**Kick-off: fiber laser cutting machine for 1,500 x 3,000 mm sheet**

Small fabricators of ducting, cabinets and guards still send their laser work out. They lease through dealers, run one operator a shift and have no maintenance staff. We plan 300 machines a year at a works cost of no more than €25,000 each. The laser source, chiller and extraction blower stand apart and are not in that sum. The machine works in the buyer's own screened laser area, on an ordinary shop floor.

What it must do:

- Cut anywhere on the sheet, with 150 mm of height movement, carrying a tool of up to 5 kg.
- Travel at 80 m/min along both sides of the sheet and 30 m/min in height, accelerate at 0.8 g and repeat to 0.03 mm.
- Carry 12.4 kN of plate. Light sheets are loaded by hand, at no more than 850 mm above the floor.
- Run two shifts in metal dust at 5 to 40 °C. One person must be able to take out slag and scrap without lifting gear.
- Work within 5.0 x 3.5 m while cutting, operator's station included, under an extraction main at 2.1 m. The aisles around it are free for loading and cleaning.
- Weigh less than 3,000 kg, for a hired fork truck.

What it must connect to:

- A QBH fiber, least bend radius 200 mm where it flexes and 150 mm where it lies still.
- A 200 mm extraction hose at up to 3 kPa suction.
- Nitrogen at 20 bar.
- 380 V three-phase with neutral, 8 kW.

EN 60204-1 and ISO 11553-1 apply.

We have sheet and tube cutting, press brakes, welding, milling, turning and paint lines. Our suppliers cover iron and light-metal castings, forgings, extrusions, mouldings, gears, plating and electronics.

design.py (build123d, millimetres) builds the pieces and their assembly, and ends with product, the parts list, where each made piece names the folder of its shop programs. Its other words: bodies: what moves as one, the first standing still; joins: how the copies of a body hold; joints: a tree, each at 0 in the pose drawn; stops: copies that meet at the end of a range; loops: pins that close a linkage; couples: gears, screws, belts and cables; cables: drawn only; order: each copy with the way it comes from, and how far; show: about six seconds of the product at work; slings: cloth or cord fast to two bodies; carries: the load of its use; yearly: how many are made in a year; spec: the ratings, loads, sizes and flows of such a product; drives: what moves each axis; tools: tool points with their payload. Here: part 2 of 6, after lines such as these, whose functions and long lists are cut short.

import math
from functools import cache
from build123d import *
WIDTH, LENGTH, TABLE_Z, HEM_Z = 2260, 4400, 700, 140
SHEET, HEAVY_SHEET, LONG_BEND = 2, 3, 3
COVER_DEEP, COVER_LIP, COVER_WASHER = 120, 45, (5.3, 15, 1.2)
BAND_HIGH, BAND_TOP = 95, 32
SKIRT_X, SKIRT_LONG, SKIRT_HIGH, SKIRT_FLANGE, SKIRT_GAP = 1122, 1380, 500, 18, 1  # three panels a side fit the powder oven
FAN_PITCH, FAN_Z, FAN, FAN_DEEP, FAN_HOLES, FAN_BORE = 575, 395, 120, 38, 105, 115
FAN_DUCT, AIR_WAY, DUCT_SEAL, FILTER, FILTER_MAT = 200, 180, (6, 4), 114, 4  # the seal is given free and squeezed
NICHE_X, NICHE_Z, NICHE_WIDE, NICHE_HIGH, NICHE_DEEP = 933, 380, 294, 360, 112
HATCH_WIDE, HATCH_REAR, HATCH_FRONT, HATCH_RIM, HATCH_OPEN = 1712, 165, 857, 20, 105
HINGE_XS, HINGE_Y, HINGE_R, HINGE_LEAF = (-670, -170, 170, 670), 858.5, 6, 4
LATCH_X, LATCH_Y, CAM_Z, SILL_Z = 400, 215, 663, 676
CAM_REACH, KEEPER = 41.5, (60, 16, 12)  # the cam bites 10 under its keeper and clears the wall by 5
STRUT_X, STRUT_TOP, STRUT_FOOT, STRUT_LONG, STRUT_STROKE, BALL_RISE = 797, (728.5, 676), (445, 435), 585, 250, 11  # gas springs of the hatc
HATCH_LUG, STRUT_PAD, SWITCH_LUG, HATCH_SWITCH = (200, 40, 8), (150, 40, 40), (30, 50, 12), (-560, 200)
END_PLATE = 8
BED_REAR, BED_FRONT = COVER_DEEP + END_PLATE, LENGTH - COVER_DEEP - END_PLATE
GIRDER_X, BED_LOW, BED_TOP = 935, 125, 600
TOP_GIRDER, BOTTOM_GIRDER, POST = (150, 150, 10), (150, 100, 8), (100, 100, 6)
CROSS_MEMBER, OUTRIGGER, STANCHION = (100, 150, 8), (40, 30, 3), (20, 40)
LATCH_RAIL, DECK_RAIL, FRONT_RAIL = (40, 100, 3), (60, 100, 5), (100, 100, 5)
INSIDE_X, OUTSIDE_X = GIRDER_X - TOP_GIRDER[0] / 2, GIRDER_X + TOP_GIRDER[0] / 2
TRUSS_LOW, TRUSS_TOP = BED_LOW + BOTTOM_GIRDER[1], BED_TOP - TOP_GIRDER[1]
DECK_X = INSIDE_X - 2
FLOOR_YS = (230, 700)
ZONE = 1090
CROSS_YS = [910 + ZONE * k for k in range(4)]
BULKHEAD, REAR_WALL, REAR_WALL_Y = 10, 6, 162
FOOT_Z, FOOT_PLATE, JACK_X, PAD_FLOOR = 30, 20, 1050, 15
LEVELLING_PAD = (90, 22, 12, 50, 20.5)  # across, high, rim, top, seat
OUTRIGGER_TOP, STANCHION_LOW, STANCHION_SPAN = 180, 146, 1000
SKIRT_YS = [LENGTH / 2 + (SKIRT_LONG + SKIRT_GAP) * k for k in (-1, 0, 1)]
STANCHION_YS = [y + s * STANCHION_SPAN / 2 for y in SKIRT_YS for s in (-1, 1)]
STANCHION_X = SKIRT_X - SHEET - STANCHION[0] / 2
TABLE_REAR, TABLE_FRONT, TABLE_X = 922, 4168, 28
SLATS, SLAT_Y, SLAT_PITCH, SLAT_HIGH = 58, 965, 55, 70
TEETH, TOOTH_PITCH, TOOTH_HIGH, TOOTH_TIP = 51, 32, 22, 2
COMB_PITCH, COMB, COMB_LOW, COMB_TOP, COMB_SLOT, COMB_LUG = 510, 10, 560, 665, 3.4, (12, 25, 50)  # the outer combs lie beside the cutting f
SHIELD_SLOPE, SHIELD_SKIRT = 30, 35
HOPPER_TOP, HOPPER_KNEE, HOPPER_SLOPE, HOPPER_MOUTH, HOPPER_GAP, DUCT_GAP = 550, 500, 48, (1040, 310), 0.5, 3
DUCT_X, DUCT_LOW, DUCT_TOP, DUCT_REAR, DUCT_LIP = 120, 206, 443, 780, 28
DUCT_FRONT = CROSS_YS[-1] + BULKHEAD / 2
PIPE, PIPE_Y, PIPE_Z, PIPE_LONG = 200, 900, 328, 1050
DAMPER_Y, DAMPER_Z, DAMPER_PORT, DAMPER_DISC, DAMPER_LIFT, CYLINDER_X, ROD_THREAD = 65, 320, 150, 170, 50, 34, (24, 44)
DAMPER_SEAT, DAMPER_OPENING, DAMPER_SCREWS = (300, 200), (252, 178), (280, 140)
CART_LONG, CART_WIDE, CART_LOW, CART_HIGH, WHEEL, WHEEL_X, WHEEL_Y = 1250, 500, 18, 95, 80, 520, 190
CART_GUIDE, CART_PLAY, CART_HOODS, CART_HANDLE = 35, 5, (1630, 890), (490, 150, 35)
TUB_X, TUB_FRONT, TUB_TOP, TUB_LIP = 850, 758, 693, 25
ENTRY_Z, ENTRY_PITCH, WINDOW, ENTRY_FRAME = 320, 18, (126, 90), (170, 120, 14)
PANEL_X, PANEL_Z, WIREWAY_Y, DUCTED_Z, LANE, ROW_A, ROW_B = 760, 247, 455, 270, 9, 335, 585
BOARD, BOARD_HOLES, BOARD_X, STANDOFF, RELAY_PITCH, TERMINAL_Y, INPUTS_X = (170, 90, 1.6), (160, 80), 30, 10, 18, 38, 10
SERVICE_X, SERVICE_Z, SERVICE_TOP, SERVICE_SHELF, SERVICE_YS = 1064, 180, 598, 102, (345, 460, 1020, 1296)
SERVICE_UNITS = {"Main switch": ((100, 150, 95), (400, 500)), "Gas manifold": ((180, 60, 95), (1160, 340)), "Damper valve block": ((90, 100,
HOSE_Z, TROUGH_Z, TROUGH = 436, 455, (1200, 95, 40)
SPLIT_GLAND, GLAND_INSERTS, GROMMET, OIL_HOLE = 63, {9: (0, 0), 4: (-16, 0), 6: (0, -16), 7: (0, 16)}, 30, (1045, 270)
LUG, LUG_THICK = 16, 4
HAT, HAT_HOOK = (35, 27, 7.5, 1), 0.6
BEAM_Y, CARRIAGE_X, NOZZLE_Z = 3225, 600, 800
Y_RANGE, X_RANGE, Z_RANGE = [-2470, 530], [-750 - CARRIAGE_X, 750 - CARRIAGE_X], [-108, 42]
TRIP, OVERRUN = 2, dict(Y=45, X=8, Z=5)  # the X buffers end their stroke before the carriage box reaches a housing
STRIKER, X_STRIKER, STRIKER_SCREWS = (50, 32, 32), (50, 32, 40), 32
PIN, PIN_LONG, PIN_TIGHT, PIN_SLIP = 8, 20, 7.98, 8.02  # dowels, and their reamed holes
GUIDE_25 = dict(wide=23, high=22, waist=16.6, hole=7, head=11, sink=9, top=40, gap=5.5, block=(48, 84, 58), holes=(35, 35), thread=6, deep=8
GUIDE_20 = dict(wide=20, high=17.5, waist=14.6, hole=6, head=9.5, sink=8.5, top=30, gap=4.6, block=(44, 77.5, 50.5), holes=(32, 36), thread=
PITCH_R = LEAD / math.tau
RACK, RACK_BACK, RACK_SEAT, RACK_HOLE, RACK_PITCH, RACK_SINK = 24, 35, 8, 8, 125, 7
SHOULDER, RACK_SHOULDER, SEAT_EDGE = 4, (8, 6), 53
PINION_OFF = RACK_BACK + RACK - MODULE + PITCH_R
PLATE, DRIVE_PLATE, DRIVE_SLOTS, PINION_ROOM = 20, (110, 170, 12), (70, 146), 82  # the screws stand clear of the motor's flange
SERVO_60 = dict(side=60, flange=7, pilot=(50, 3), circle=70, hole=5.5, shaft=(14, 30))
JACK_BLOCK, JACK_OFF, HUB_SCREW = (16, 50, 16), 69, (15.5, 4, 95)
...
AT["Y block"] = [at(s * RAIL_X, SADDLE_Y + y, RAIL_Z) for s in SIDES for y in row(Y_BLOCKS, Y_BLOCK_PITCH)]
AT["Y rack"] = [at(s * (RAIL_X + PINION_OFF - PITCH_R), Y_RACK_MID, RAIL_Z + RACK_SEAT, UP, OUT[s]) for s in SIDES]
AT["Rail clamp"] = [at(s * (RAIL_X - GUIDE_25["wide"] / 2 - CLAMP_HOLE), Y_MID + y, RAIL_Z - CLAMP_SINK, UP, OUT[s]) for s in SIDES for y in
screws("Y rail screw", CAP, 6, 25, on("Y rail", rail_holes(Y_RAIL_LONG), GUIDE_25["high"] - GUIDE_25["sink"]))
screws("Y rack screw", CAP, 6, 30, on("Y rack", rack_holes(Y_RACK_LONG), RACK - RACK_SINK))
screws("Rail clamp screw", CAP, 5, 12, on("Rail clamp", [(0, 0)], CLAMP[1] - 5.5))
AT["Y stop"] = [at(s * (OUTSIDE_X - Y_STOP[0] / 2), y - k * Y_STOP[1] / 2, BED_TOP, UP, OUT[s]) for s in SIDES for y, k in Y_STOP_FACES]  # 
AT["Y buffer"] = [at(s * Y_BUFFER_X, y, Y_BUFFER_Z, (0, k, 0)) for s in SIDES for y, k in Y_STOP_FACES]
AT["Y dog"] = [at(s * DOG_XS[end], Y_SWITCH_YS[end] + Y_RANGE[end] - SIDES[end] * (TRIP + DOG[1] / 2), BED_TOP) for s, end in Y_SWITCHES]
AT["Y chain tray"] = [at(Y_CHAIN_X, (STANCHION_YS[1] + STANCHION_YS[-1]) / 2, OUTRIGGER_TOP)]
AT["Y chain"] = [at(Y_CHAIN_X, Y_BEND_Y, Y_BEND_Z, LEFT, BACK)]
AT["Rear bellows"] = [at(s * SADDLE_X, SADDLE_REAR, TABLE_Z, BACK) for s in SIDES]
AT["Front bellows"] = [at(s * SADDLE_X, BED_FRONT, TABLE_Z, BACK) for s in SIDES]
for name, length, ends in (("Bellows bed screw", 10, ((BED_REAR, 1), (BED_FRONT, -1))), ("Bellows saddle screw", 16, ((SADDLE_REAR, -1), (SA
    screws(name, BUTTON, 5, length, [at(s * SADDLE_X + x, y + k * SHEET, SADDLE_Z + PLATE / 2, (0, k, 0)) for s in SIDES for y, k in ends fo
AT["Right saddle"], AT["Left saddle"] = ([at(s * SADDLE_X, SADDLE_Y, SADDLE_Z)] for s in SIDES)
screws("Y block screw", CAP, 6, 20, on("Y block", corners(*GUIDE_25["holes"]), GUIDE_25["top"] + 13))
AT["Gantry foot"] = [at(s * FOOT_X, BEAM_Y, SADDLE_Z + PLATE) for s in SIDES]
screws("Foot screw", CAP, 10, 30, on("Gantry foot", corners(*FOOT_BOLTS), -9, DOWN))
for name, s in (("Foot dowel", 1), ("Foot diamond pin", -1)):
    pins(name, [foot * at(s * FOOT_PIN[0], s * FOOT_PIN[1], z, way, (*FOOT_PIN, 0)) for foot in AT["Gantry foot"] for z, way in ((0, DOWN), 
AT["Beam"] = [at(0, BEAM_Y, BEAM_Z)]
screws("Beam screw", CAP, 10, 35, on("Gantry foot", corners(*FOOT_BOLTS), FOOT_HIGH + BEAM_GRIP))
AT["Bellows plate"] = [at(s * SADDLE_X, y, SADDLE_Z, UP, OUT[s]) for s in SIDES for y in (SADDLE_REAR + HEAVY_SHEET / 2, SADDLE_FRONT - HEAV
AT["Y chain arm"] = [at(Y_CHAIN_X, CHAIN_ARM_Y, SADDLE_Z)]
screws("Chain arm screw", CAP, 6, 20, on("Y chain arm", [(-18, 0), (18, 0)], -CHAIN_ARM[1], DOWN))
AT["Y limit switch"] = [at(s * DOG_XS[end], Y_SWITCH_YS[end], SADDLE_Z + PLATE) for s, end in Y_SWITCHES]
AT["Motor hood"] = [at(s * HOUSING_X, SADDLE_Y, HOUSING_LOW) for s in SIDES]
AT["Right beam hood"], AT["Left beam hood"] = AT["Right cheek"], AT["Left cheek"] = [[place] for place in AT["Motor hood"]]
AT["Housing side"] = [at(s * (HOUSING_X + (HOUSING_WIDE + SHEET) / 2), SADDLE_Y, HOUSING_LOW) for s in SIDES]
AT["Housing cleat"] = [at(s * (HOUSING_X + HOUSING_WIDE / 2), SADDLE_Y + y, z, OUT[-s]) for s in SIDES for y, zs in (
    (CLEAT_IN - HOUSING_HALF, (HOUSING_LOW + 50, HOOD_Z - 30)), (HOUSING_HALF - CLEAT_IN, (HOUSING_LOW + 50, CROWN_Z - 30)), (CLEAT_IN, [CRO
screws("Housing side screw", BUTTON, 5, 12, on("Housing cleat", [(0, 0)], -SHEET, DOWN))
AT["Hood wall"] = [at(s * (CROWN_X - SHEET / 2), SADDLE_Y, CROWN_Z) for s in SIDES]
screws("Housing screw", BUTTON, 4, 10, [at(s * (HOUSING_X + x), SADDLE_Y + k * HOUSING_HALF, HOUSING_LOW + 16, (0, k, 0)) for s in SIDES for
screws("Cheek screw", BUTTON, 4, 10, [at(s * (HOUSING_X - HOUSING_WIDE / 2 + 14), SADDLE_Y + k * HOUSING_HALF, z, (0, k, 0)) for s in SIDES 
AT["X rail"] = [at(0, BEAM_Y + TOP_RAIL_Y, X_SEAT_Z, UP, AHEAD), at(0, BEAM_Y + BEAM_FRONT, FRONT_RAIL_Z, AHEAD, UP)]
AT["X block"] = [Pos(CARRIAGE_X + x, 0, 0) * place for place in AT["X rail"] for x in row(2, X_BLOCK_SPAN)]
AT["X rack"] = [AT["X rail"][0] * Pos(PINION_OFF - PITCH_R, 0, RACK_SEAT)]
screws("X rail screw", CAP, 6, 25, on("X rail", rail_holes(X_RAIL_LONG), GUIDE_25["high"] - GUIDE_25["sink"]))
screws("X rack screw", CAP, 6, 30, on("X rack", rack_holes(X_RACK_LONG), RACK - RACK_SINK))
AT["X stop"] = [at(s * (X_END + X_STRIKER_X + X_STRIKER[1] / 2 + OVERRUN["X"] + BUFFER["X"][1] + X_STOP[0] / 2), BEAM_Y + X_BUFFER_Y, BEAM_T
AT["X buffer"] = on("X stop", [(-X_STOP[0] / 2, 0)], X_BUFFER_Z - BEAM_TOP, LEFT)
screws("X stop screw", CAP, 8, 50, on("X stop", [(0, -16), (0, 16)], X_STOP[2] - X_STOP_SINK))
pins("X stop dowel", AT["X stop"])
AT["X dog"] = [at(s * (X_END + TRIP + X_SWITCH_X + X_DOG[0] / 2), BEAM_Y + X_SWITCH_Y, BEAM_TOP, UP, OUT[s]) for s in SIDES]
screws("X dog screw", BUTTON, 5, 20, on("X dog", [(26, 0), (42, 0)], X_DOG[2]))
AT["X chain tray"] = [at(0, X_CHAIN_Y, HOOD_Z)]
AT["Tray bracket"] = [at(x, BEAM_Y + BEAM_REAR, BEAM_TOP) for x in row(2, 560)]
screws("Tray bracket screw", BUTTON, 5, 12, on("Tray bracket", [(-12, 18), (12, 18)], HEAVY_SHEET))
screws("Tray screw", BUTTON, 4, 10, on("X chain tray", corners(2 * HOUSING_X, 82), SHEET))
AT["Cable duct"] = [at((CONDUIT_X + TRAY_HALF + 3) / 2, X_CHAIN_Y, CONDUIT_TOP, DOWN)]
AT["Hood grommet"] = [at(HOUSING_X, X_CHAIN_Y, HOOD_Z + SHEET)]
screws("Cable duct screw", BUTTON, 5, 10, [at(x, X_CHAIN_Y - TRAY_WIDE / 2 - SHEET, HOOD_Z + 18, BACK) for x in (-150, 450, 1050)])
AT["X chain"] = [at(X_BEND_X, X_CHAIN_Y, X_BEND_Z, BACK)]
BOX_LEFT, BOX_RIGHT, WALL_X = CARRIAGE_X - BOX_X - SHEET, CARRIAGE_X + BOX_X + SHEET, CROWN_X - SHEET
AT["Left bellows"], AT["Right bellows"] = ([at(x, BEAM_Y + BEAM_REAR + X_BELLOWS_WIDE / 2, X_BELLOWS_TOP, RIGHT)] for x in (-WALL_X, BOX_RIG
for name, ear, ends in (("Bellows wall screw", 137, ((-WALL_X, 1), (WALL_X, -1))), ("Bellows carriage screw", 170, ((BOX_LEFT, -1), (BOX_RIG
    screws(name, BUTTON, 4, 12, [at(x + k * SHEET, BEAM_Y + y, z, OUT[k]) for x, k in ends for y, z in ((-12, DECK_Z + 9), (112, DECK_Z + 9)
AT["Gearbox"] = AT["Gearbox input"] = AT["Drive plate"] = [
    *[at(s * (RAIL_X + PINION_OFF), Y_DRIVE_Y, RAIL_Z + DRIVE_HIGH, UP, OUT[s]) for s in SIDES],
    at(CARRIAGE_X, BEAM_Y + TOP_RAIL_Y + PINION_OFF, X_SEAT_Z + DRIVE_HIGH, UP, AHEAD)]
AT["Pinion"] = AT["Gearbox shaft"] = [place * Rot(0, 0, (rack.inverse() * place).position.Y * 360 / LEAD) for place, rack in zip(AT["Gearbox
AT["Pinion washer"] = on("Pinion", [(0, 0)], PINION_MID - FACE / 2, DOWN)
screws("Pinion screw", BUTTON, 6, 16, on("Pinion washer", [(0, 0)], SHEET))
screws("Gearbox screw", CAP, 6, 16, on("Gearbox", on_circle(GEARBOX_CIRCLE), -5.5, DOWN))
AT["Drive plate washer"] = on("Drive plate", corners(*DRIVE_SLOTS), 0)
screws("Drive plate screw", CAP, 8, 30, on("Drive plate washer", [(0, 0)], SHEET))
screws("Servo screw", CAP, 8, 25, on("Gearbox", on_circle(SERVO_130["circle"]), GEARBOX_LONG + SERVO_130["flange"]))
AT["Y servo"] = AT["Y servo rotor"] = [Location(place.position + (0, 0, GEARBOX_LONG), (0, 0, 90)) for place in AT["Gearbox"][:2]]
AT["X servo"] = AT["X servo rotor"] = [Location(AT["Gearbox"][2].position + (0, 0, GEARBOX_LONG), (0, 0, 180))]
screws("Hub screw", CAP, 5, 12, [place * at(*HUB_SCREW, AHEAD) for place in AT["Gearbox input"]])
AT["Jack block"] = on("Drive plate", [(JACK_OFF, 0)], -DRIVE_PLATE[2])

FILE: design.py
screws("Jack block screw", CAP, 6, 25, on("Jack block", [(0, -16), (0, 16)], JACK_BLOCK[2]))
screws("Jack screw", BOLT, 6, 30, on("Drive plate", [(DRIVE_PLATE[0] / 2 + 30, 0)], JACK_BLOCK[2] / 2 - DRIVE_PLATE[2], RIGHT))
AT["Jack nut"] = on("Jack block", [(JACK_BLOCK[0] / 2, 0)], JACK_BLOCK[2] / 2, RIGHT)
AT["Oil distributor"] = [*[at(s * 937, SADDLE_Y - 40, SADDLE_Z + PLATE, UP, AHEAD) for s in SIDES], at(CARRIAGE_X, BEAM_Y - 105, DECK_Z + PLATE)]
OIL_PORTS = [place * at(0, -35 if k % Y_BLOCKS else 35, GUIDE_25["top"] + PLATE) for k, place in enumerate(AT["Y block"] + AT["X block"][1::-1])]
RACK_PORTS = [*[at(s * (RAIL_X + PINION_OFF - PITCH_R), SADDLE_Y + 5, SADDLE_Z + PLATE) for s in SIDES], at(CARRIAGE_X + 92, BEAM_Y + TOP_RAIL_Y + PINION_OFF - PITCH_R, DECK_Z + PLATE)]
AT["Striker"] = [at(s * Y_STRIKER_X, y + k * STRIKER[1] / 2, SADDLE_Z, DOWN) for s in SIDES for y, k in ((SADDLE_REAR, 1), (SADDLE_FRONT, -1))]
AT["X striker"] = [at(CARRIAGE_X + s * X_STRIKER_X, BEAM_Y + X_BUFFER_Y, DECK_Z, DOWN, AHEAD) for s in SIDES]
screws("Striker screw", CAP, 8, 25, [seat for name in ("Striker", "X striker") for seat in on(name, [(x, 0) for x in row(2, STRIKER_SCREWS)], 9 - PLATE, DOWN)])
pins("Striker dowel", AT["Striker"] + AT["X striker"])
screws("Distributor screw", CAP, 5, 25, on("Oil distributor", [(-28, 0), (28, 0)], 16))

# Carriage and Z unit
Z_Y = BEAM_Y + BASE_Y
AT["Carriage plate"] = [at(CARRIAGE_X, BEAM_Y, DECK_Z)]
screws("Top block screw", CAP, 6, 20, on("X block", corners(*GUIDE_25["holes"]), GUIDE_25["top"] + 13)[:8])
AT["Z base"] = [at(CARRIAGE_X, Z_Y, BASE_LOW)]
screws("Front block screw", CAP, 6, 25, on("X block", corners(*GUIDE_25["holes"]), GUIDE_25["top"] + 18)[8:])
screws("Z base screw", CAP, 6, 30, [at(CARRIAGE_X + s * x, Z_Y + 17, DECK_Z + PLATE / 2, AHEAD) for s in SIDES for x in (30, 52.5, 87.5)])
AT["Z rail"] = [at(CARRIAGE_X + s * Z_RAIL_X, Z_Y + BASE_THICK, Z_RAIL_MID, AHEAD) for s in SIDES]
AT["Z block"] = [Pos(0, 0, z - Z_RAIL_MID) * place for place in AT["Z rail"] for z in Z_BLOCK_ZS]
screws("Z rail screw", CAP, 5, 20, on("Z rail", rail_holes(Z_RAIL_LONG), GUIDE_20["high"] - GUIDE_20["sink"]))
for name, z in {"Z bottom plate": BASE_LOW, "Z top plate": BASE_TOP, "Z motor bracket": BASE_TOP + TOP_PLATE, "Ball screw": BASE_TOP + SPIGOT,
                "Fixed bearing inner": BASE_TOP + SPIGOT, "Fixed bearing outer": BASE_TOP + SPIGOT, "Bearing lock nut": BASE_TOP + SPIGOT + FIXED_BEARING[2],
                "Support bearing inner": BASE_LOW - SUPPORT_BEARING[2], "Support bearing outer": BASE_LOW - SUPPORT_BEARING[2], "Coupling": BASE_TOP + 40,
                "Z servo": BASE_TOP + TOP_PLATE + BRACKET_HIGH, "Z servo rotor": BASE_TOP + TOP_PLATE + BRACKET_HIGH, "Ball nut": SEAT_LOW, "Nut seat": SEAT_LOW}.items():
    AT[name] = [at(CARRIAGE_X, Z_Y + SCREW_Y, z, UP, LEFT if "servo" in name else RIGHT)]
screws("Z bottom screw", CAP, 6, 20, [at(CARRIAGE_X + x, Z_Y + BASE_THICK / 2 + y, BASE_LOW - 8, DOWN) for x, y in corners(144, 24)])
screws("Z top screw", CAP, 6, 30, [at(CARRIAGE_X + x, Z_Y + BASE_THICK / 2 + y, BASE_TOP + 15) for x, y in corners(144, 24)])
for name, s in (("Z dowel", 1), ("Z diamond pin", -1)):  # carriage plate to base, and base to its two bearing plates
    pins(name, [at(CARRIAGE_X + s * Z_RAIL_X, Z_Y, DECK_Z + PLATE / 2, AHEAD), *[at(CARRIAGE_X + s * 57, Z_Y + BASE_THICK / 2, z, way) for z, way in ((BASE_LOW, DOWN), (BASE_TOP, UP))]])
AT["Z stop"] = [at(CARRIAGE_X + Z_STOP_AT[0], Z_Y + Z_STOP_AT[1], z, way) for z, way in ((BASE_LOW, UP), (BASE_TOP, DOWN))]
AT["Z buffer"] = on("Z stop", [(0, 0)], Z_STOP_LONG)
screws("Z stop screw", CAP, 6, 20, on("Z stop", [(0, 0)], -8, DOWN))
screws("Z bracket screw", CAP, 6, 25, on("Z motor bracket", corners(82, 36), BRACKET_FOOT))
screws("Z servo screw", CAP, 5, 16, on("Z servo", on_circle(SERVO_60["circle"]), SERVO_60["flange"]))
screws("Coupling screw", CAP, 3, 10, [AT["Coupling"][0] * at(*seat, AHEAD) for seat in COUPLING_SCREWS])
AT["Bearing shim"] = AT["Bearing lock nut"]
AT["Circlip"] = on("Support bearing inner", [(0, 0)], -SUPPORT_FLOAT, DOWN)
AT["Z limit switch"] = [at(CARRIAGE_X - BASE_X, Z_Y + 37, z, LEFT) for z in (SEAT_LOW + Z_RANGE[0] - TRIP, SEAT_LOW + SEAT_TALL + Z_RANGE[1] + TRIP)]
AT["X limit switch"] = [at(CARRIAGE_X + s * X_SWITCH_X, BEAM_Y + X_SWITCH_Y, DECK_Z + PLATE) for s in SIDES]
AT["Sensor box"] = [at(CARRIAGE_X - 75, BEAM_Y - 105, DECK_Z + PLATE)]
screws("Sensor box screw", CAP, 5, 25, on("Sensor box", [(-24, 0), (24, 0)], 16))
AT["Right box side"], AT["Left box side"] = ([at(CARRIAGE_X + s * (BOX_X + SHEET / 2), BEAM_Y, BOX_TOP)] for s in SIDES)
AT["Box hood"] = [at(CARRIAGE_X, BEAM_Y, BOX_TOP)]
screws("Box screw", BUTTON, 5, 12, [at(CARRIAGE_X + s * (BOX_X + SHEET), y, z, OUT[s]) for s in SIDES for y, z in ((BEAM_Y + DECK_REAR + 8, DECK_Z + PLATE / 2), (Z_Y + 55, BASE_LOW - BOTTOM_PLATE / 2))])
AT["Box cleat"] = [at(CARRIAGE_X + BOX_X, BEAM_Y + y, z, LEFT) for y, z in ((BOX_REAR + SHEET + CLEAT[0] / 2, DECK_Z + 35), *[(y, BOX_TOP - SHEET - CLEAT[1] / 2) for y in (BOX_REAR + 40, BOX_FRONT - 40)])]
screws("Box side screw", BUTTON, 5, 12, on("Box cleat", [(0, 0)], -SHEET, DOWN))
AT["Box lid"] = [at(CARRIAGE_X, BEAM_Y + BOX_LID_Y, BOX_TOP)]
screws("Box lid screw", BUTTON, 4, 8, on("Box lid", corners(160, BOX_LID[1] - 24), SHEET))
AT["Box grommet"] = [at(BOX_LEFT, X_CHAIN_Y, X_ENTRY_Z, LEFT), at(CARRIAGE_X, OPTIC_Y - 2 * Z_CHAIN[0], BOX_TOP)]
AT["Chain bracket"] = [at(BOX_LEFT, X_CHAIN_Y, X_ENTRY_Z - CHAIN_HIGH / 2, UP, LEFT), at(CARRIAGE_X, OPTIC_Y - 2 * Z_CHAIN[0] - CHAIN_HIGH / 2, BOX_TOP, AHEAD, UP)]
AT["Z cover"] = [at(CARRIAGE_X, BEAM_Y + NOSE_Y, (BOX_LOW + BOX_TOP + SHEET) / 2, BACK)]
screws("Z cover screw", BUTTON, 4, 10, [at(CARRIAGE_X + s * (BOX_X + 2 * SHEET), BEAM_Y + BOX_FRONT - 10, z, OUT[s]) for s in SIDES for z in (BOX_LOW + 80, BOX_TOP - 80)])
AT["Z chain"] = [at(CARRIAGE_X, OPTIC_Y - Z_CHAIN[0], Z_BEND_Z, RIGHT, DOWN)]
TONGUES = {"Y chain": (-1, 1), "X chain": (-1, -1), "Z chain": (-1, -1)}  # the side of each end's tongue; the Y chain hangs under its arm
for name, size in (("Y chain", Y_CHAIN), ("X chain", X_CHAIN), ("Z chain", Z_CHAIN)):
    screws(f"{name} screw", BUTTON, 5, 12 if name == "Y chain" else 10, [AT[name][0] * at(x + TONGUE / 2, y + side * (CHAIN_HIGH / 2 - HEAVY_SHEET), z, (0, -side, 0))
                                                                         for (x, y), side in zip(chain_ends(*size), TONGUES[name]) for z in (-18, 18)])

# Slide and head
AT["Z slide"] = [at(CARRIAGE_X, Z_Y + SLIDE_Y, SLIDE_LOW)]
screws("Z block screw", CAP, 5, 20, on("Z block", corners(*GUIDE_20["holes"]), GUIDE_20["top"] + 15))
screws("Ball nut screw", CAP, 5, 20, on("Ball nut", on_circle(NUT_CIRCLE), -10, DOWN))
screws("Nut seat screw", CAP, 6, 25, [at(CARRIAGE_X + x, Z_Y + SLIDE_Y + 13, SEAT_LOW + SEAT_TALL / 2 + z, AHEAD) for x, z in corners(60, 32)])
AT["Head adapter"] = [at(CARRIAGE_X, Z_Y + SLIDE_Y + PLATE, SLIDE_LOW + ADAPTER[1] / 2, AHEAD)]
screws("Adapter screw", CAP, 6, 30, on("Head adapter", corners(40, 80), 18))
AT["Cutting head"] = AT["Nozzle"] = AT["Fiber lock ring"] = [at(CARRIAGE_X, OPTIC_Y, NOZZLE_Z)]
AT["Fiber plug"] = on("Cutting head", [(0, 0)], HEAD_LONG)
screws("Head screw", CAP, 6, 16, [at(CARRIAGE_X + x, OPTIC_Y - HEAD_AXIS + 4, NOZZLE_Z + HEAD_MOUNT + z, AHEAD) for x, z in corners(*HEAD_HOLES)])
AT["Head dowel"], AT["Diamond pin"] = ([at(CARRIAGE_X + s * HEAD_DOWEL, OPTIC_Y - HEAD_AXIS - ADAPTER[2], NOZZLE_Z + HEAD_MOUNT - s * HEAD_HOLES[1] / 2, AHEAD, (HEAD_DOWEL, 0, -HEAD_HOLES[1] / 2))] for s in SIDES)
AT["Chain mast"] = [at(CARRIAGE_X, Z_Y + SLIDE_Y + PLATE, SLIDE_TOP)]
screws("Mast screw", BUTTON, 5, 12, on("Chain mast", [(-22, HEAVY_SHEET), (22, HEAVY_SHEET)], -20, AHEAD))

# No thread is cut in thin sheet
clinch("Hatch", 5, HEAVY_SHEET, (AT["Hinge hatch screw"], HINGE_LEAF))
clinch("Rear cover", 5, SHEET, (AT["End cover screw"][:4], END_PLATE + COVER_WASHER[2]))
clinch("Front cover", 5, SHEET, (AT["End cover screw"][4:], END_PLATE + COVER_WASHER[2]))
clinch("Niche", 5, SHEET, (AT["Oil pump screw"], HEAVY_SHEET))
clinch("Electrical plate", 4, SHEET, (AT["Unit screw"], LUG_THICK), (AT["Wireway screw"], SHEET), (AT["Hat rail screw"], HAT[3]))

clinch("Cabinet tub", 5, SHEET, (AT["Cable entry screw"], ENTRY_FRAME[2]))
clinch("Console box", 5, SHEET, (AT["Console back screw"], BACK_PLATE))
clinch("Y chain tray", 5, SHEET, (AT["Y chain screw"][:2], HEAVY_SHEET))
clinch("Y chain arm", 5, CHAIN_ARM[1], (AT["Y chain screw"][2:], HEAVY_SHEET))
clinch("X chain tray", 5, SHEET, (AT["X chain screw"][:2], HEAVY_SHEET), (AT["Cable duct screw"], SHEET))
clinch("Chain bracket", 5, HEAVY_SHEET, (AT["X chain screw"][2:] + AT["Z chain screw"][:2], HEAVY_SHEET))
clinch("Chain mast", 5, HEAVY_SHEET, (AT["Z chain screw"][2:], HEAVY_SHEET))
clinch("Bellows plate", 4, HEAVY_SHEET, (AT["Housing screw"], SHEET))
clinch("Motor hood", 4, SHEET, (AT["Tray screw"][::-1], SHEET))
clinch("Hood wall", 4, SHEET, (AT["Bellows wall screw"][::-1], SHEET))
clinch("Box hood", 4, SHEET, (AT["Box lid screw"], SHEET))
for side, s in zip(("Right", "Left"), SIDES):
    clinch(f"{side} duct half", 5, HEAVY_SHEET, ([seat for seat in AT["Damper screw"] if s * seat.position.X > 0], HEAVY_SHEET))
    clinch(f"{side} cheek", 4, SHEET, (AT["Cheek screw"][::s][:4], SHEET))
    clinch(f"{side} box side", 4, SHEET, (AT["Z cover screw"][::s][:2] + AT["Bellows carriage screw"][2::3][::-s][:1], SHEET))

# ---------------------------------------------------------------- features that many pieces share

CUT = Mode.SUBTRACT
STANDS, HANGS = (Align.CENTER, Align.CENTER, Align.MIN), (Align.CENTER, Align.CENTER, Align.MAX)


def block(x0, x1, y0, y1, z0, z1, mode=Mode.ADD):
    with Locations((x0, y0, z0)):
        Box(x1 - x0, y1 - y0, z1 - z0, align=Align.MIN, mode=mode)


def rod(d, z0, z1, points=((0, 0),), mode=Mode.ADD):
    with Locations(*[(x, y, z0) for x, y in points]):
        Cylinder(d / 2, z1 - z0, align=STANDS, mode=mode)


def hexagon(flats, z0, z1, mode=Mode.ADD):
    with BuildSketch(Plane.XY.offset(z0)) as outline:
        RegularPolygon(flats / 2, 6, major_radius=False)
    extrude(outline.sketch, z1 - z0, mode=mode)


def turned(*points):
    """A body of revolution about z from its (radius, z) outline."""
    with BuildSketch(Plane.XZ) as outline:
        Polygon(*points, align=None)
    revolve(outline.sketch, Axis.Z)


def lead_in(d, z, way=1):
    """A 0.5 chamfer at the mouth of a bore on the z axis."""
    with Locations(at(0, 0, z, (0, 0, way))):
        Cone(d / 2, d / 2 + 0.5, 0.5, align=HANGS, mode=CUT)


def fold(plane, points, start, end, t=SHEET, r=None):
    """Folded sheet: the points lie on one face with the metal to their left; the inner radius is t unless it is given."""
    line, r = [Vector(p) for p in points], r or t
    lefts = [Vector(0, 0, 1).cross(b - a).normalized() for a, b in zip(line, line[1:])]
    pairs = list(zip([lefts[0], *lefts], [*lefts, lefts[-1]]))
    other = [p + (a + b) * (t / (1 + a.dot(b))) for p, (a, b) in zip(line, pairs)]
    with BuildSketch() as section:
        Polygon(*line, *other[::-1], align=None)
        for p, q, (a, b) in list(zip(line, other, pairs))[1:-1]:
            for corner, radius in zip((p, q), (r + t, r) if a.cross(b).Z > 0 else (r, r + t)):
                fillet(section.vertices().sort_by_distance(corner)[0], radius)
    extrude(plane.offset(start) * section.sketch, end - start, dir=plane.z_dir)


def pan(wide, long, high, sides="NESW", lipped="", lip=0, t=SHEET, r=SHEET):
    """A sheet on z = 0 with flanges folded up on these sides (E is +x, N is +y), closed corners, and return lips on some."""
    half = {"E": wide / 2, "N": long / 2, "W": wide / 2, "S": long / 2}
    flat = {side: half[side] - (r + t) * (side in sides) for side in half}
    block(-flat["W"], flat["E"], -flat["S"], flat["N"], 0, t)
    for k, side in enumerate("ENWS"):
        if side in sides:
            before, after, edge = "ENWS"[k - 1], "ENWS"[(k + 1) % 4], half[side]
            points = [(edge - r - 2 * t, 0), (edge, 0), (edge, high), *[(edge - lip, high)] * (side in lipped)]
            fold(Plane.XZ.rotated((0, 0, 90 * k)), points, -flat[after], flat[before], t, r)
            ear = {s: flat[s] + (r - 0.2) * (s in sides) for s in (before, after)}
            with Locations(Rot(0, 0, 90 * k)):
                block(edge - t, edge, -ear[before], ear[after], r + 2 * t, high - (r + 2 * t) * (side in lipped))


def spots(part, piece, name, lift=0):
    """The places of those copies of name that reach the piece being built, in the piece's own coordinates."""
    box, found = part.part.bounding_box(optimal=False), {}
    length = SCREWS[name][2] if name in SCREWS else -PIN_LONG * (name in PINS)
    for frame in AT[piece]:
        back = frame.inverse()
        for spot in (back * place for place in AT[name]):
            ends = zip(spot.position, (spot * Pos(0, 0, -length)).position, box.min, box.max)
            if all(min(a, b) < high + 0.5 and max(a, b) > low - 0.5 for a, b, low, high in ends):
                found[tuple(round(v, 1) for v in spot.position)] = spot * Pos(0, 0, lift)
    return list(found.values())


def bore(places, d, deep):
    with Locations(*places):
        Cylinder(d / 2, deep, align=HANGS, mode=CUT)


def tap(places, d, deep):
    """Threads at their major diameter, with the tap drill three pitches deeper."""
    bore(places, d, deep)
    bore(places, round(d - THREAD[d][0] + 0.01, 1), deep + math.ceil(3 * THREAD[d][0]))


def tapped(part, piece, *names, further=0):
    for name in names:
        _, d, length = SCREWS[name]
        tap(spots(part, piece, name), d, length + math.ceil(2 * THREAD[d][0]) + further)


def drilled(part, piece, *names):
    for name in names:
        bore(spots(part, piece, name), THREAD[SCREWS[name][1]][1], SCREWS[name][2])


def slotted(part, piece, name, travel=4):
    """Slots for a long row of screws, to take up the scatter of its pitch."""
    _, d, length = SCREWS[name]
    for spot in spots(part, piece, name):
        with BuildSketch(spot, mode=Mode.PRIVATE) as slot:
            SlotCenterToCenter(travel, THREAD[d][1])
        extrude(slot.sketch, amount=-length, mode=CUT)


def pin_holes(part, piece, deep=PIN_LONG / 2 + 1):
    for spot in [spot for name in PINS for spot in spots(part, piece, name)]:
        tight = part.solid().is_inside(spot.position)
        bore([spot * at(0, 0, PIN_LONG / 2, UP if tight else DOWN)], PIN_TIGHT if tight else PIN_SLIP, deep)


def seat_steps():
    """From the rail's reference edge outward: its shoulder, the rack's shoulder, and the rack's seat."""
    half, rib, crest = GUIDE_25["wide"] / 2, RACK_BACK - RACK_SHOULDER[0], RACK_SEAT + RACK_SHOULDER[1]
    return [(half, 0), (half, SHOULDER), (rib, SHOULDER), (rib, crest), (RACK_BACK, crest), (RACK_BACK, RACK_SEAT), (SEAT_EDGE, RACK_SEAT)]


def clinch_holes(part, piece, t=HEAVY_SHEET):
    bore(spots(part, piece, f"{piece} nut"), CLINCH[CLINCHED[f"{piece} nut"]][0], t)


def counterbored(part, piece, *names):
    drilled(part, piece, *names)
    for name in names:
        bore(spots(part, piece, name, 40), THREAD[SCREWS[name][1]][2], 40)


def tube(size, length):
    """Hot-finished hollow section along z, to EN 10210."""
    wide, high, wall = size
    with BuildSketch() as section:
        RectangleRounded(wide, high, 1.5 * wall)
        RectangleRounded(wide - 2 * wall, high - 2 * wall, 0.5 * wall, mode=CUT)
    extrude(section.sketch, length)


def vent(size, z):
    """Lets the air out of a tube that welding closes."""
    bore([at(0, size[1] / 2, z, AHEAD)], 5.5, size[2])


def mirrored(piece):
    with BuildPart() as part:
        add(piece.mirror(Plane.YZ))
    return part.part


# ---------------------------------------------------------------- the welded bed


@cache
def make_top_girder():
    with BuildPart() as part:
        tube(TOP_GIRDER, BED_FRONT - BED_REAR)
    return part.part


@cache
def make_bottom_girder():
    with BuildPart() as part:
        tube(BOTTOM_GIRDER, BED_FRONT - BED_REAR)
    return part.part

@cache
def make_post():
    with BuildPart() as part:
        tube(POST, TRUSS_TOP - TRUSS_LOW)
        vent(POST, (TRUSS_TOP - TRUSS_LOW) / 2)
    return part.part


@cache
def make_leg():
    with BuildPart() as part:
        tube(POST, BED_LOW - FOOT_Z - FOOT_PLATE)
        vent(POST, (BED_LOW - FOOT_Z - FOOT_PLATE) / 2)
    return part.part


@cache
def make_foot_plate():
    with BuildPart() as part:
        block(INSIDE_X + 5 - JACK_X, 45, -80, 80, 0, FOOT_PLATE)
        fillet(part.edges().filter_by(Axis.Z), 10)
        tapped(part, "Foot plate", "Levelling bolt")
    return part.part


@cache
def make_levelling_pad():
    d, high, rim, top, seat = LEVELLING_PAD
    with BuildPart() as part:
        turned((0, 0), (d / 2 - 1, 0), (d / 2, 1), (d / 2, rim), (top / 2, high), (seat / 2, high), (seat / 2, PAD_FLOOR), (0, PAD_FLOOR))
    return part.part


@cache
def make_cross_member():
    with BuildPart() as part:
        tube(CROSS_MEMBER, 2 * INSIDE_X)
        vent(CROSS_MEMBER, INSIDE_X)
    return part.part


@cache
def make_floor_member():
    with BuildPart() as part:
        tube(POST, 2 * INSIDE_X)
        tapped(part, "Floor member", "Electrical plate screw")
    return part.part


@cache
def make_bulkhead():
    high = TRUSS_TOP - BED_LOW
    with BuildPart() as part:
        with BuildSketch(Plane.XZ):
            Rectangle(2 * INSIDE_X, high, align=(Align.CENTER, Align.MIN))
            with Locations((0, DUCT_LOW - BED_LOW)):  # the fume duct lies in this notch
                Rectangle(2 * DUCT_X + 16, high, align=(Align.CENTER, Align.MIN), mode=CUT)
            with Locations((-490, high / 2), (490, high / 2)):
                SlotOverall(420, 130, mode=CUT)
        extrude(amount=BULKHEAD / 2, both=True)
        tapped(part, "Bulkhead", "Duct flange screw")
    return part.part


@cache
def make_rear_wall():
    with BuildPart() as part:
        with BuildSketch(Plane.XZ):
            Rectangle(2 * INSIDE_X, SILL_Z - BED_LOW, align=(Align.CENTER, Align.MIN))
            with Locations(*[(x, FAN_Z - BED_LOW) for x in row(3, FAN_PITCH)]):  # cooling air
                Circle(AIR_WAY / 2, mode=CUT)
        extrude(amount=REAR_WALL / 2, both=True)
        tapped(part, "Rear wall", "Earth screw")
    return part.part


@cache
def make_end_plate():
    with BuildPart() as part:
        with BuildSketch(Plane.XZ):
            RectangleRounded(SKIRT_X - INSIDE_X, TABLE_Z - SHEET - HEM_Z, 3, align=Align.MIN)
            with Locations((GIRDER_X - INSIDE_X, TRUSS_TOP + 75 - HEM_Z)):  # vents the girder
                Circle(8, mode=CUT)
            with Locations((OIL_HOLE[0] - INSIDE_X, OIL_HOLE[1] - HEM_Z)):  # lines from the rear cover
                Circle(20, mode=CUT)
        extrude(amount=END_PLATE / 2, both=True)
        bore(spots(part, "End plate", "End cover washer"), 9, END_PLATE)  # the cover is set 2 each way
        tapped(part, "End plate", "Bellows bed screw")
    return part.part


@cache
def make_outrigger():
    with BuildPart() as part:
        tube(OUTRIGGER, STANCHION_X - STANCHION[0] / 2 - OUTSIDE_X)
        vent(OUTRIGGER, 45)
    return part.part


@cache
def make_stanchion():
    with BuildPart() as part:
        Box(*STANCHION, TABLE_Z - SHEET - STANCHION_LOW, align=STANDS)
        tapped(part, "Stanchion", "Skirt screw", "Band screw")
    return part.part


@cache
def make_latch_rail():
    with BuildPart() as part:
        tube(LATCH_RAIL, 2 * DECK_X)
    return part.part


@cache
def make_hinge_rail():
    with BuildPart() as part:
        tube(DECK_RAIL, 2 * DECK_X)
        tapped(part, "Hinge rail", "Hinge rail screw")
    return part.part


@cache
def make_front_bar():
    with BuildPart() as part:
        tube(FRONT_RAIL, 2 * DECK_X)
        tapped(part, "Front bar", "Ball transfer screw")
    return part.part


@cache
def make_ledge():
    with BuildPart() as part:
        tube(DECK_RAIL, TABLE_FRONT - TABLE_REAR)
        tapped(part, "Ledge", "Ball transfer screw")
    return part.part


@cache
def make_spark_guard():
    with BuildPart() as part:
        Box(5, TABLE_Z - BED_TOP, TABLE_FRONT - TABLE_REAR, align=STANDS)
    return part.part


def rail_pad(name):
    low, edge, floor, lean = BED_TOP - RAIL_Z, SEAT_EDGE - PAD[0], -CLAMP_SINK - CLAMP_DRAW, math.tan(math.radians(CLAMP_ANGLE))
    rail = -GUIDE_25["wide"] / 2
    groove = [(rail - CLAMP[0] - CLAMP_SINK * lean, 0), (rail - CLAMP[0] + CLAMP_DRAW * lean, floor), (rail + 0.5, floor), (rail + 0.5, 0)]
    with BuildPart() as part:
        with BuildSketch(Plane.XZ):
            Polygon((SEAT_EDGE, low), (edge, low), (edge, 0), *groove, *seat_steps(), align=None)
        extrude(amount=PAD_LONG / 2, both=True)
        tapped(part, name, "Y rail screw", "Y rack screw", "Rail clamp screw")
    return part.part


@cache
def make_rail_pad():
    return rail_pad("Rail pad")


@cache
def make_mirrored_rail_pad():
    return rail_pad("Mirrored rail pad")


@cache
def make_rail_clamp():
    with BuildPart() as part:  # a wedge: its screw draws it down the groove's slope, and it drives the rail to the shoulder
        with BuildSketch(Plane.XZ):
            heel = CLAMP_HOLE - CLAMP[0]
            Polygon((heel, 0), (CLAMP_HOLE, 0), (CLAMP_HOLE, CLAMP[1]), (heel - CLAMP[1] * math.tan(math.radians(CLAMP_ANGLE)), CLAMP[1]), align=None)
        extrude(amount=CLAMP[2] / 2, both=True)
        counterbored(part, "Rail clamp", "Rail clamp screw")
    return part.part


@cache
def make_y_stop():
    with BuildPart() as part:
        Box(*Y_STOP, align=STANDS)
        tap(spots(part, "Y stop", "Y buffer"), 8, Y_STOP[1])
    return part.part


@cache
def make_y_dog():
    with BuildPart() as part:
        Box(*DOG, align=STANDS)
    return part.part


@cache
def make_y_chain_tray():
    half = (STANCHION_YS[-1] - STANCHION_YS[1]) / 2 + 15
    with BuildPart() as part:
        fold(Plane.XZ, [(-42, 22), (-42, 0), (42, 0), (42, 22)], -half, half, r=2 * SHEET)
        clinch_holes(part, "Y chain tray")
    return part.part


# ---------------------------------------------------------------- table, hoppers and fume extraction


@cache
def make_comb():
    with BuildPart() as part:
        with BuildSketch(Plane.YZ):
            with Locations((0, COMB_LOW - BED_TOP)):
                Rectangle(TABLE_FRONT - TABLE_REAR, COMB_TOP - COMB_LOW, align=Align.MIN)
            with Locations(*[(y - TABLE_REAR, 0) for y in CROSS_YS]):
                Rectangle(CROSS_MEMBER[0] + 10, BED_TOP - COMB_LOW, align=(Align.CENTER, Align.MAX), mode=CUT)
            with Locations(*[(SLAT_Y + SLAT_PITCH * k - TABLE_REAR, TABLE_Z - SLAT_HIGH - BED_TOP) for k in range(SLATS)]):
                Rectangle(COMB_SLOT, SLAT_HIGH, align=(Align.CENTER, Align.MIN), mode=CUT)
        extrude(amount=COMB / 2, both=True)
        slotted(part, "Comb", "Comb screw", 8)  # it grows with heat, and is renewed like the slats
    return part.part


@cache
def make_comb_lug():
    with BuildPart() as part:
        Box(*COMB_LUG, align=STANDS)
        tapped(part, "Comb lug", "Comb screw")
    return part.part


@cache
def make_member_shield():
    half, corner, slope = CROSS_MEMBER[0] / 2, 1.5 * CROSS_MEMBER[2], math.radians(SHIELD_SLOPE)
    ridge = corner / math.cos(slope) - corner + (half - corner) * math.tan(slope)
    side, long = half + 2, (COMB_PITCH - COMB) / 2 - 1
    eaves = ridge - side * math.tan(slope)
    with BuildPart() as part:  # a loose roof that takes the spent beam and sheds slag
        fold(Plane.YZ, [(-side, -SHIELD_SKIRT), (-side, eaves), (0, ridge), (side, eaves), (side, -SHIELD_SKIRT)], -long, long, HEAVY_SHEET)
    return part.part


@cache
def make_slat():
    half, root = TEETH * TOOTH_PITCH / 2, SLAT_HIGH - TOOTH_HIGH
    saw = [p for x in row(TEETH, TOOTH_PITCH)[::-1] for p in ((x + TOOTH_PITCH / 2, root), (x + TOOTH_TIP / 2, SLAT_HIGH), (x - TOOTH_TIP / 2, SLAT_HIGH))]
    with BuildPart() as part:
        with BuildSketch(Plane.XZ):
            Polygon((-half, 0), (half, 0), *saw, (-half, root), align=None)
        extrude(amount=HEAVY_SHEET / 2, both=True)
    return part.part


def hopper_plate(half):
    """A weld flange on y = 0 and the slope below it, mitred to meet its neighbours in the valleys."""
    t, c, s = HEAVY_SHEET, math.cos(math.radians(HOPPER_SLOPE)), math.sin(math.radians(HOPPER_SLOPE))
    half, long = half - t - HOPPER_GAP, (HOPPER_KNEE - BED_LOW - t * c) / s
    fold(Plane.YZ, [(t + long * c, -long * s), (t, 0), (t, HOPPER_TOP - HOPPER_KNEE)], 4 * c - half, half - 4 * c, t)
    with BuildSketch(Plane((0, t, 0), RIGHT, (0, s, c))) as mitres:
        Polygon((half, 0), (half, long), (half - long * c, long), align=None)
        mirror(about=Plane.YZ)
    extrude(mitres.sketch, 2 * t, both=True, mode=CUT)


@cache
def make_hopper_end():
    c, s = math.cos(math.radians(HOPPER_SLOPE)), math.sin(math.radians(HOPPER_SLOPE))
    with BuildPart() as part:
        hopper_plate(INSIDE_X)
        with Locations(at(0, HEAVY_SHEET, 0, (0, s, c))):  # the fume duct passes here
            top, low = DUCT_TOP + HEAVY_SHEET * (1 + c) + DUCT_GAP, DUCT_LOW - DUCT_GAP
            block(-DUCT_X - DUCT_GAP, DUCT_X + DUCT_GAP, (HOPPER_KNEE - top) / s, (HOPPER_KNEE - low) / s, -2 * HEAVY_SHEET, HEAVY_SHEET, CUT)
    return part.part


@cache
def make_hopper_side():
    with BuildPart() as part:
        hopper_plate((ZONE - CROSS_MEMBER[0]) / 2)
    return part.part


def duct_half(piece, s):
    high = DUCT_TOP - DUCT_LOW
    with BuildPart() as part:
        fold(Plane.XZ, [(0, 0), (s * DUCT_X, 0), (s * DUCT_X, high), (s * (DUCT_X - DUCT_LIP), high)][::s], DUCT_REAR - DUCT_FRONT, 0, HEAVY_SHEET, 2 * HEAVY_SHEET)
        with BuildSketch(*spots(part, piece, "Damper seat")):  # each damper comes out whole through its opening
            RectangleRounded(*DAMPER_OPENING, 20)
        extrude(amount=-HEAVY_SHEET, mode=CUT)
        clinch_holes(part, piece)
    return part.part


@cache
def make_right_duct_half():
    return duct_half("Right duct half", 1)


@cache
def make_left_duct_half():
    with BuildPart() as part:
        add(duct_half("Left duct half", -1))
        bore(spots(part, "Left duct half", "Fume pipe"), PIPE - 10, HEAVY_SHEET)
        bore([at(-DUCT_X, 270, 40, LEFT)], 30, HEAVY_SHEET)  # air tubes of the dampers
    return part.part


@cache
def make_duct_lid():
    with BuildPart() as part:
        Box(2 * DUCT_X, DUCT_FRONT - DUCT_REAR, HEAVY_SHEET, align=STANDS)
    return part.part


@cache
def make_duct_cap():
    with BuildPart() as part:
        block(-DUCT_X, DUCT_X, 0, DUCT_TOP - DUCT_LOW, 0, HEAVY_SHEET)
        fillet(part.edges().filter_by(Axis.Z), 2 * HEAVY_SHEET)
    return part.part


@cache
def make_duct_flange():
    with BuildPart() as part:
        block(-DUCT_X - 45, DUCT_X + 45, -10, DUCT_TOP - DUCT_LOW, 0, HEAVY_SHEET)
        fillet(part.edges().filter_by(Axis.Z), 2 * HEAVY_SHEET)
        drilled(part, "Duct flange", "Duct flange screw")
    return part.part


@cache
def make_fume_pipe():
    with BuildPart() as part:  # takes a 200 mm hose
        rod(PIPE, 0, PIPE_LONG)
        Hole(PIPE / 2 - SHEET)
    return part.part


@cache
def make_ridge_shield():
    with BuildPart() as part:
        fold(Plane.XZ, [(DUCT_X - 2, 0), (DUCT_X - 2, 22), (0, 100), (2 - DUCT_X, 22), (2 - DUCT_X, 0)], -440, 440, HEAVY_SHEET)
    return part.part


@cache
def make_damper_seat():
    with BuildPart() as part:
        with BuildSketch():
            RectangleRounded(*DAMPER_SEAT, 8)
            Circle(DAMPER_PORT / 2, mode=CUT)
        extrude(amount=HEAVY_SHEET)
        drilled(part, "Damper seat", "Damper screw")
    return part.part


@cache
def make_damper_strap():
    high = DUCT_X - HEAVY_SHEET - CYLINDER_X
    with BuildPart() as part:
        fold(Plane.XZ, [(-122, high), (-100, high), (-100, 0), (100, 0), (100, high), (122, high)], -22, 22, HEAVY_SHEET)
        Hole(11.15)
    return part.part


@cache
def make_damper_disc():
    with BuildPart() as part:
        rod(DAMPER_DISC, 0, HEAVY_SHEET)
        Hole(4.2)
    return part.part


@cache
def make_scrap_cart():
    with BuildPart() as part:
        pan(CART_LONG, CART_WIDE, CART_HIGH)
        bore(spots(part, "Scrap cart", "Cart wheel"), THREAD[10][1], SHEET)
    return part.part


@cache
def make_cart_handle():
    with BuildPart() as part:  # reaches to the skirt; the fingers hook behind its folded end
        pan(*CART_HANDLE, "NES")
    return part.part


def cart_hood(long, along, across, mouth):
    """Closes a hopper's foot round its cart; the flanges guide the cart in, and the one at the end stops it."""
    with BuildPart() as part:
        pan(long, across + 2 * (CART_PLAY + HEAVY_SHEET), CART_GUIDE, "NES", t=HEAVY_SHEET, r=HEAVY_SHEET)
        with BuildSketch():
            with Locations(((long - along) / 2 - HEAVY_SHEET, 0)):
                RectangleRounded(*mouth, 5)
        extrude(amount=HEAVY_SHEET, mode=CUT)
    return part.part


@cache
def make_cart_hood():
    return cart_hood(CART_HOODS[0], CART_LONG, CART_WIDE, HOPPER_MOUTH)


@cache
def make_front_cart_hood():
    return cart_hood(CART_HOODS[1], CART_WIDE, CART_LONG, HOPPER_MOUTH[::-1])


# ---------------------------------------------------------------- cabinet, hatch and covers of the bed


@cache
def make_cabinet_tub():
    high, lip = TUB_TOP - TRUSS_LOW, TUB_X - TUB_LIP
    with BuildPart() as part:
        fold(Plane.XZ, [(-lip, high), (-TUB_X, high), (-TUB_X, 0), (TUB_X, 0), (TUB_X, high), (lip, high)], REAR_WALL_Y + REAR_WALL - TUB_FRONT, 0)
        with BuildSketch(*spots(part, "Cabinet tub", "Right cable entry"), *spots(part, "Cabinet tub", "Left cable entry")):
            RectangleRounded(*WINDOW, 5)
        extrude(amount=-SHEET, mode=CUT)
        block(-TUB_X, TUB_X, 0, 14, high - HATCH_RIM, high, CUT)  # room for the hatch's rim
        drilled(part, "Cabinet tub", "Electrical plate screw")
        clinch_holes(part, "Cabinet tub")
    return part.part


@cache
def make_cabinet_wall():
    high = TUB_TOP - TRUSS_LOW
    with BuildPart() as part:
        fold(Plane.YZ, [(TUB_LIP, high), (0, high), (0, 0)], -TUB_X, TUB_X)
    return part.part


@cache
def make_electrical_plate():
    half, low = (FLOOR_YS[1] - FLOOR_YS[0]) / 2, TRUSS_LOW + 2 * SHEET - PANEL_Z
    with BuildPart() as part:
        fold(Plane.YZ, [(half + 14, low), (half - 14, low), (half - 14, 0), (14 - half, 0), (14 - half, low), (-half - 14, low)], -PANEL_X, PANEL_X)
        drilled(part, "Electrical plate", "Electrical plate screw")
        clinch_holes(part, "Electrical plate")
        for name, d in (("Board standoff", 4.2), ("Earth stud", 6)):
            bore(spots(part, "Electrical plate", name, SHEET), d, SHEET)
    return part.part


@cache
def make_relay_board():
    with BuildPart() as part:
        Box(*BOARD, align=STANDS)
        rod(3.2, 0, BOARD[2], BOARD_POSTS, CUT)
    return part.part


@cache
def make_hatch():
    with BuildPart() as part:
        pan(HATCH_WIDE, HATCH_FRONT - HATCH_REAR, HATCH_RIM, t=HEAVY_SHEET, r=HEAVY_SHEET)
        bore(spots(part, "Hatch", "Latch barrel"), 22.3, HEAVY_SHEET)
        bore(spots(part, "Hatch", "Earth stud", HEAVY_SHEET), 6, HEAVY_SHEET)
        clinch_holes(part, "Hatch")
    return part.part

@cache
def make_hatch_lug():
    with BuildPart() as part:
        Box(*HATCH_LUG)
        bore([AT["Hatch lug"][0].inverse() * AT["Gas spring tube stud"][0]], 6, BALL_RISE + HATCH_LUG[2])  # M6
    return part.part


@cache
def make_strut_pad():
    with BuildPart() as part:
        Box(*STRUT_PAD, align=STANDS)
        tap([at(0, 0, STRUT_PAD[2])], 6, 15)
    return part.part


@cache
def make_switch_lug():
    with BuildPart() as part:
        Box(*SWITCH_LUG, align=STANDS)
        bore(spots(part, "Switch lug", "Hatch switch"), 12, SWITCH_LUG[2])  # M12 x 1
    return part.part


@cache
def make_latch_keeper():
    with BuildPart() as part:
        Box(*KEEPER, align=STANDS)
    return part.part


@cache
def make_service_panel():
    rear, *notch, front = SERVICE_YS
    high = SERVICE_TOP - SERVICE_Z
    with BuildPart() as part:
        fold(Plane.XZ, [(-SERVICE_SHELF, 0), (0, 0), (0, high)], -front, -rear, HEAVY_SHEET)
        block(-HEAVY_SHEET, 0, *notch, 40, high, CUT)  # cables, hoses and the fume pipe pass here
        for name, d in (("Cable gland", 25.3), ("Split gland", SPLIT_GLAND + 0.3), ("Water union", 14.3), ("Gas union", 14.3)):
            bore(spots(part, "Service panel", name), d, HEAVY_SHEET)
        bore(spots(part, "Service panel", "Service stud", HEAVY_SHEET), 6, HEAVY_SHEET)
    return part.part


@cache
def make_hose_trough():
    long, wide, high = TROUGH
    with BuildPart() as part:
        fold(Plane.YZ, [(-wide, high), (-wide, 0), (0, 0), (0, high)], -long / 2, long / 2, HEAVY_SHEET)
    return part.part


@cache
def make_fan_duct():
    return ring(FAN_DUCT - 2 * SHEET, FAN_DUCT, REAR_WALL_Y - DUCT_SEAL[1] - SHEET)


@cache
def make_rear_cover():
    with BuildPart() as part:
        pan(WIDTH, TABLE_Z - HEM_Z, COVER_DEEP, lipped="EW", lip=COVER_LIP, r=LONG_BEND)
        bore(spots(part, "Rear cover", "Fan guard"), FAN_BORE, SHEET)
        with Locations(*spots(part, "Rear cover", "Niche", NICHE_DEEP)):
            Box(NICHE_WIDE, NICHE_HIGH, SHEET, align=STANDS, mode=CUT)
        drilled(part, "Rear cover", "Fan screw")
        bore(spots(part, "Rear cover", "Emergency stop button"), 22.3, SHEET)
        clinch_holes(part, "Rear cover")
    return part.part


@cache
def make_front_cover():
    with BuildPart() as part:  # its face is plain
        pan(WIDTH, TABLE_Z - HEM_Z, COVER_DEEP, lipped="EW", lip=COVER_LIP, r=LONG_BEND)
        clinch_holes(part, "Front cover")
    return part.part


@cache
def make_niche():
    with BuildPart() as part:
        pan(NICHE_WIDE + 2 * SHEET, NICHE_HIGH + 2 * SHEET, NICHE_DEEP)
        bore(spots(part, "Niche", "Grommet"), GROMMET, SHEET)
        clinch_holes(part, "Niche")
    return part.part


@cache
def make_skirt():
    with BuildPart() as part:
        pan(SKIRT_LONG, SKIRT_HIGH, SKIRT_FLANGE, "ESW")
        slotted(part, "Skirt", "Skirt screw", 8)
    return part.part


@cache
def make_service_skirt():
    middle = Vector(SKIRT_YS[0], HEM_Z + SKIRT_HIGH / 2)
    with BuildPart() as part:  # nothing is fixed to it; the fume pipe and the main switch's handle pass through
        add(make_skirt())
        with BuildSketch():
            for point, d in (((PIPE_Y, PIPE_Z), PIPE + 12), (SERVICE_UNITS["Main switch"][1], 80)):
                with Locations(Vector(point) - middle):
                    Circle(d / 2)
            with Locations(Vector(SERVICE_UNITS["Gas manifold"][1]) - middle + (0, 80)):  # airs the gas valves
                with GridLocations(110, 50, 2, 6):
                    SlotOverall(90, 8)
        extrude(amount=SHEET, mode=CUT)
    return part.part


@cache
def make_band():
    with BuildPart() as part:
        fold(Plane.XZ, [(0, -BAND_HIGH), (0, 0), (-BAND_TOP, 0)], COVER_DEEP - LENGTH / 2, LENGTH / 2 - COVER_DEEP, r=LONG_BEND)
        slotted(part, "Band", "Band screw", 8)
    return part.part


# ---------------------------------------------------------------- console


@cache
def make_console_pad():
    with BuildPart() as part:
        Box(140, 70, CONSOLE_PAD, align=STANDS)
        tapped(part, "Console pad", "Console screw")
    return part.part


@cache
def make_console_flange():
    arm = ARM_Z - AT["Console flange"][0].position.Z
    with BuildPart() as part:
        block(-70, 70, arm - 40, 35, 0, CONSOLE_FLANGE)
        fillet(part.edges().filter_by(Axis.Z), 8)
        rod(50, 0, CONSOLE_FLANGE, [(0, arm)], CUT)
        drilled(part, "Console flange", "Console screw")
    return part.part


def mitred_tube(length):
    with BuildPart() as part:
        with BuildSketch(Plane.XY.offset(length)):
            RectangleRounded(*CONSOLE_TUBE[:2], 1.5 * CONSOLE_TUBE[2])
            offset(amount=-CONSOLE_TUBE[2], mode=CUT)
        extrude(amount=-length - CONSOLE_TUBE[0])
        split(bisect_by=Plane((0, 0, 0), z_dir=(-1, 0, 1)))
    return part.part


@cache
def make_console_arm():
    return mitred_tube(CONSOLE_X - ARM_X)


@cache
def make_console_post():
    return mitred_tube(DESK_Z - CONSOLE_FLOOR - ARM_Z)


@cache
def make_console_box():
    with BuildPart() as part:  # its three walls are welded to the floor and to the shelf
        pan(*DESK, "EW", lipped="EW", lip=24)
        clinch_holes(part, "Console box")
    return part.part


@cache
def make_console_floor():
    with BuildPart() as part:
        block(-DESK[0] / 2, DESK[0] / 2, -DESK_BEHIND, DESK[2] - DESK_BEHIND, 0, CONSOLE_FLOOR)
        fillet(part.edges().filter_by(Axis.Z), 2 * SHEET)
        Hole(25)
    return part.part


@cache
def make_console_back():
    with BuildPart() as part:
        block(-DESK[0] / 2, DESK[0] / 2, 0, BACK_TOP - DESK_Z, 0, BACK_PLATE)
        fillet(part.edges().filter_by(Axis.Z).group_by(Axis.Y)[-1], 30)
        drilled(part, "Console back", "Console back screw", "Monitor screw")
    return part.part


@cache
def make_keyboard_shelf():
    with BuildPart() as part:
        pan(*SHELF, "NEW", t=BACK_PLATE, r=BACK_PLATE)
        block(-DESK[0] / 2, DESK[0] / 2, -SHELF[1] / 2 - DESK_BEHIND, 0, 0, BACK_PLATE)  # the lid of the console box
        for name, d in (("Emergency stop button", 22.3), ("Start button", 22.3), ("Console grommet", GROMMET)):
            bore(spots(part, "Keyboard shelf", name), d, BACK_PLATE)
    return part.part


# ---------------------------------------------------------------- gantry


def drive_seat(part, piece):
    bore([spot * Pos(-JACK_OFF, 0, 0) for spot in spots(part, piece, "Jack block")], PINION_ROOM, PLATE)
    bore([AT[piece][0].inverse() * port for port in OIL_PORTS + RACK_PORTS], THREAD[6][1], PLATE)
    tapped(part, piece, "Distributor screw")
    tapped(part, piece, "Drive plate screw", "Jack block screw", further=PLATE)
    counterbored(part, piece, "Striker screw")
    pin_holes(part, piece)
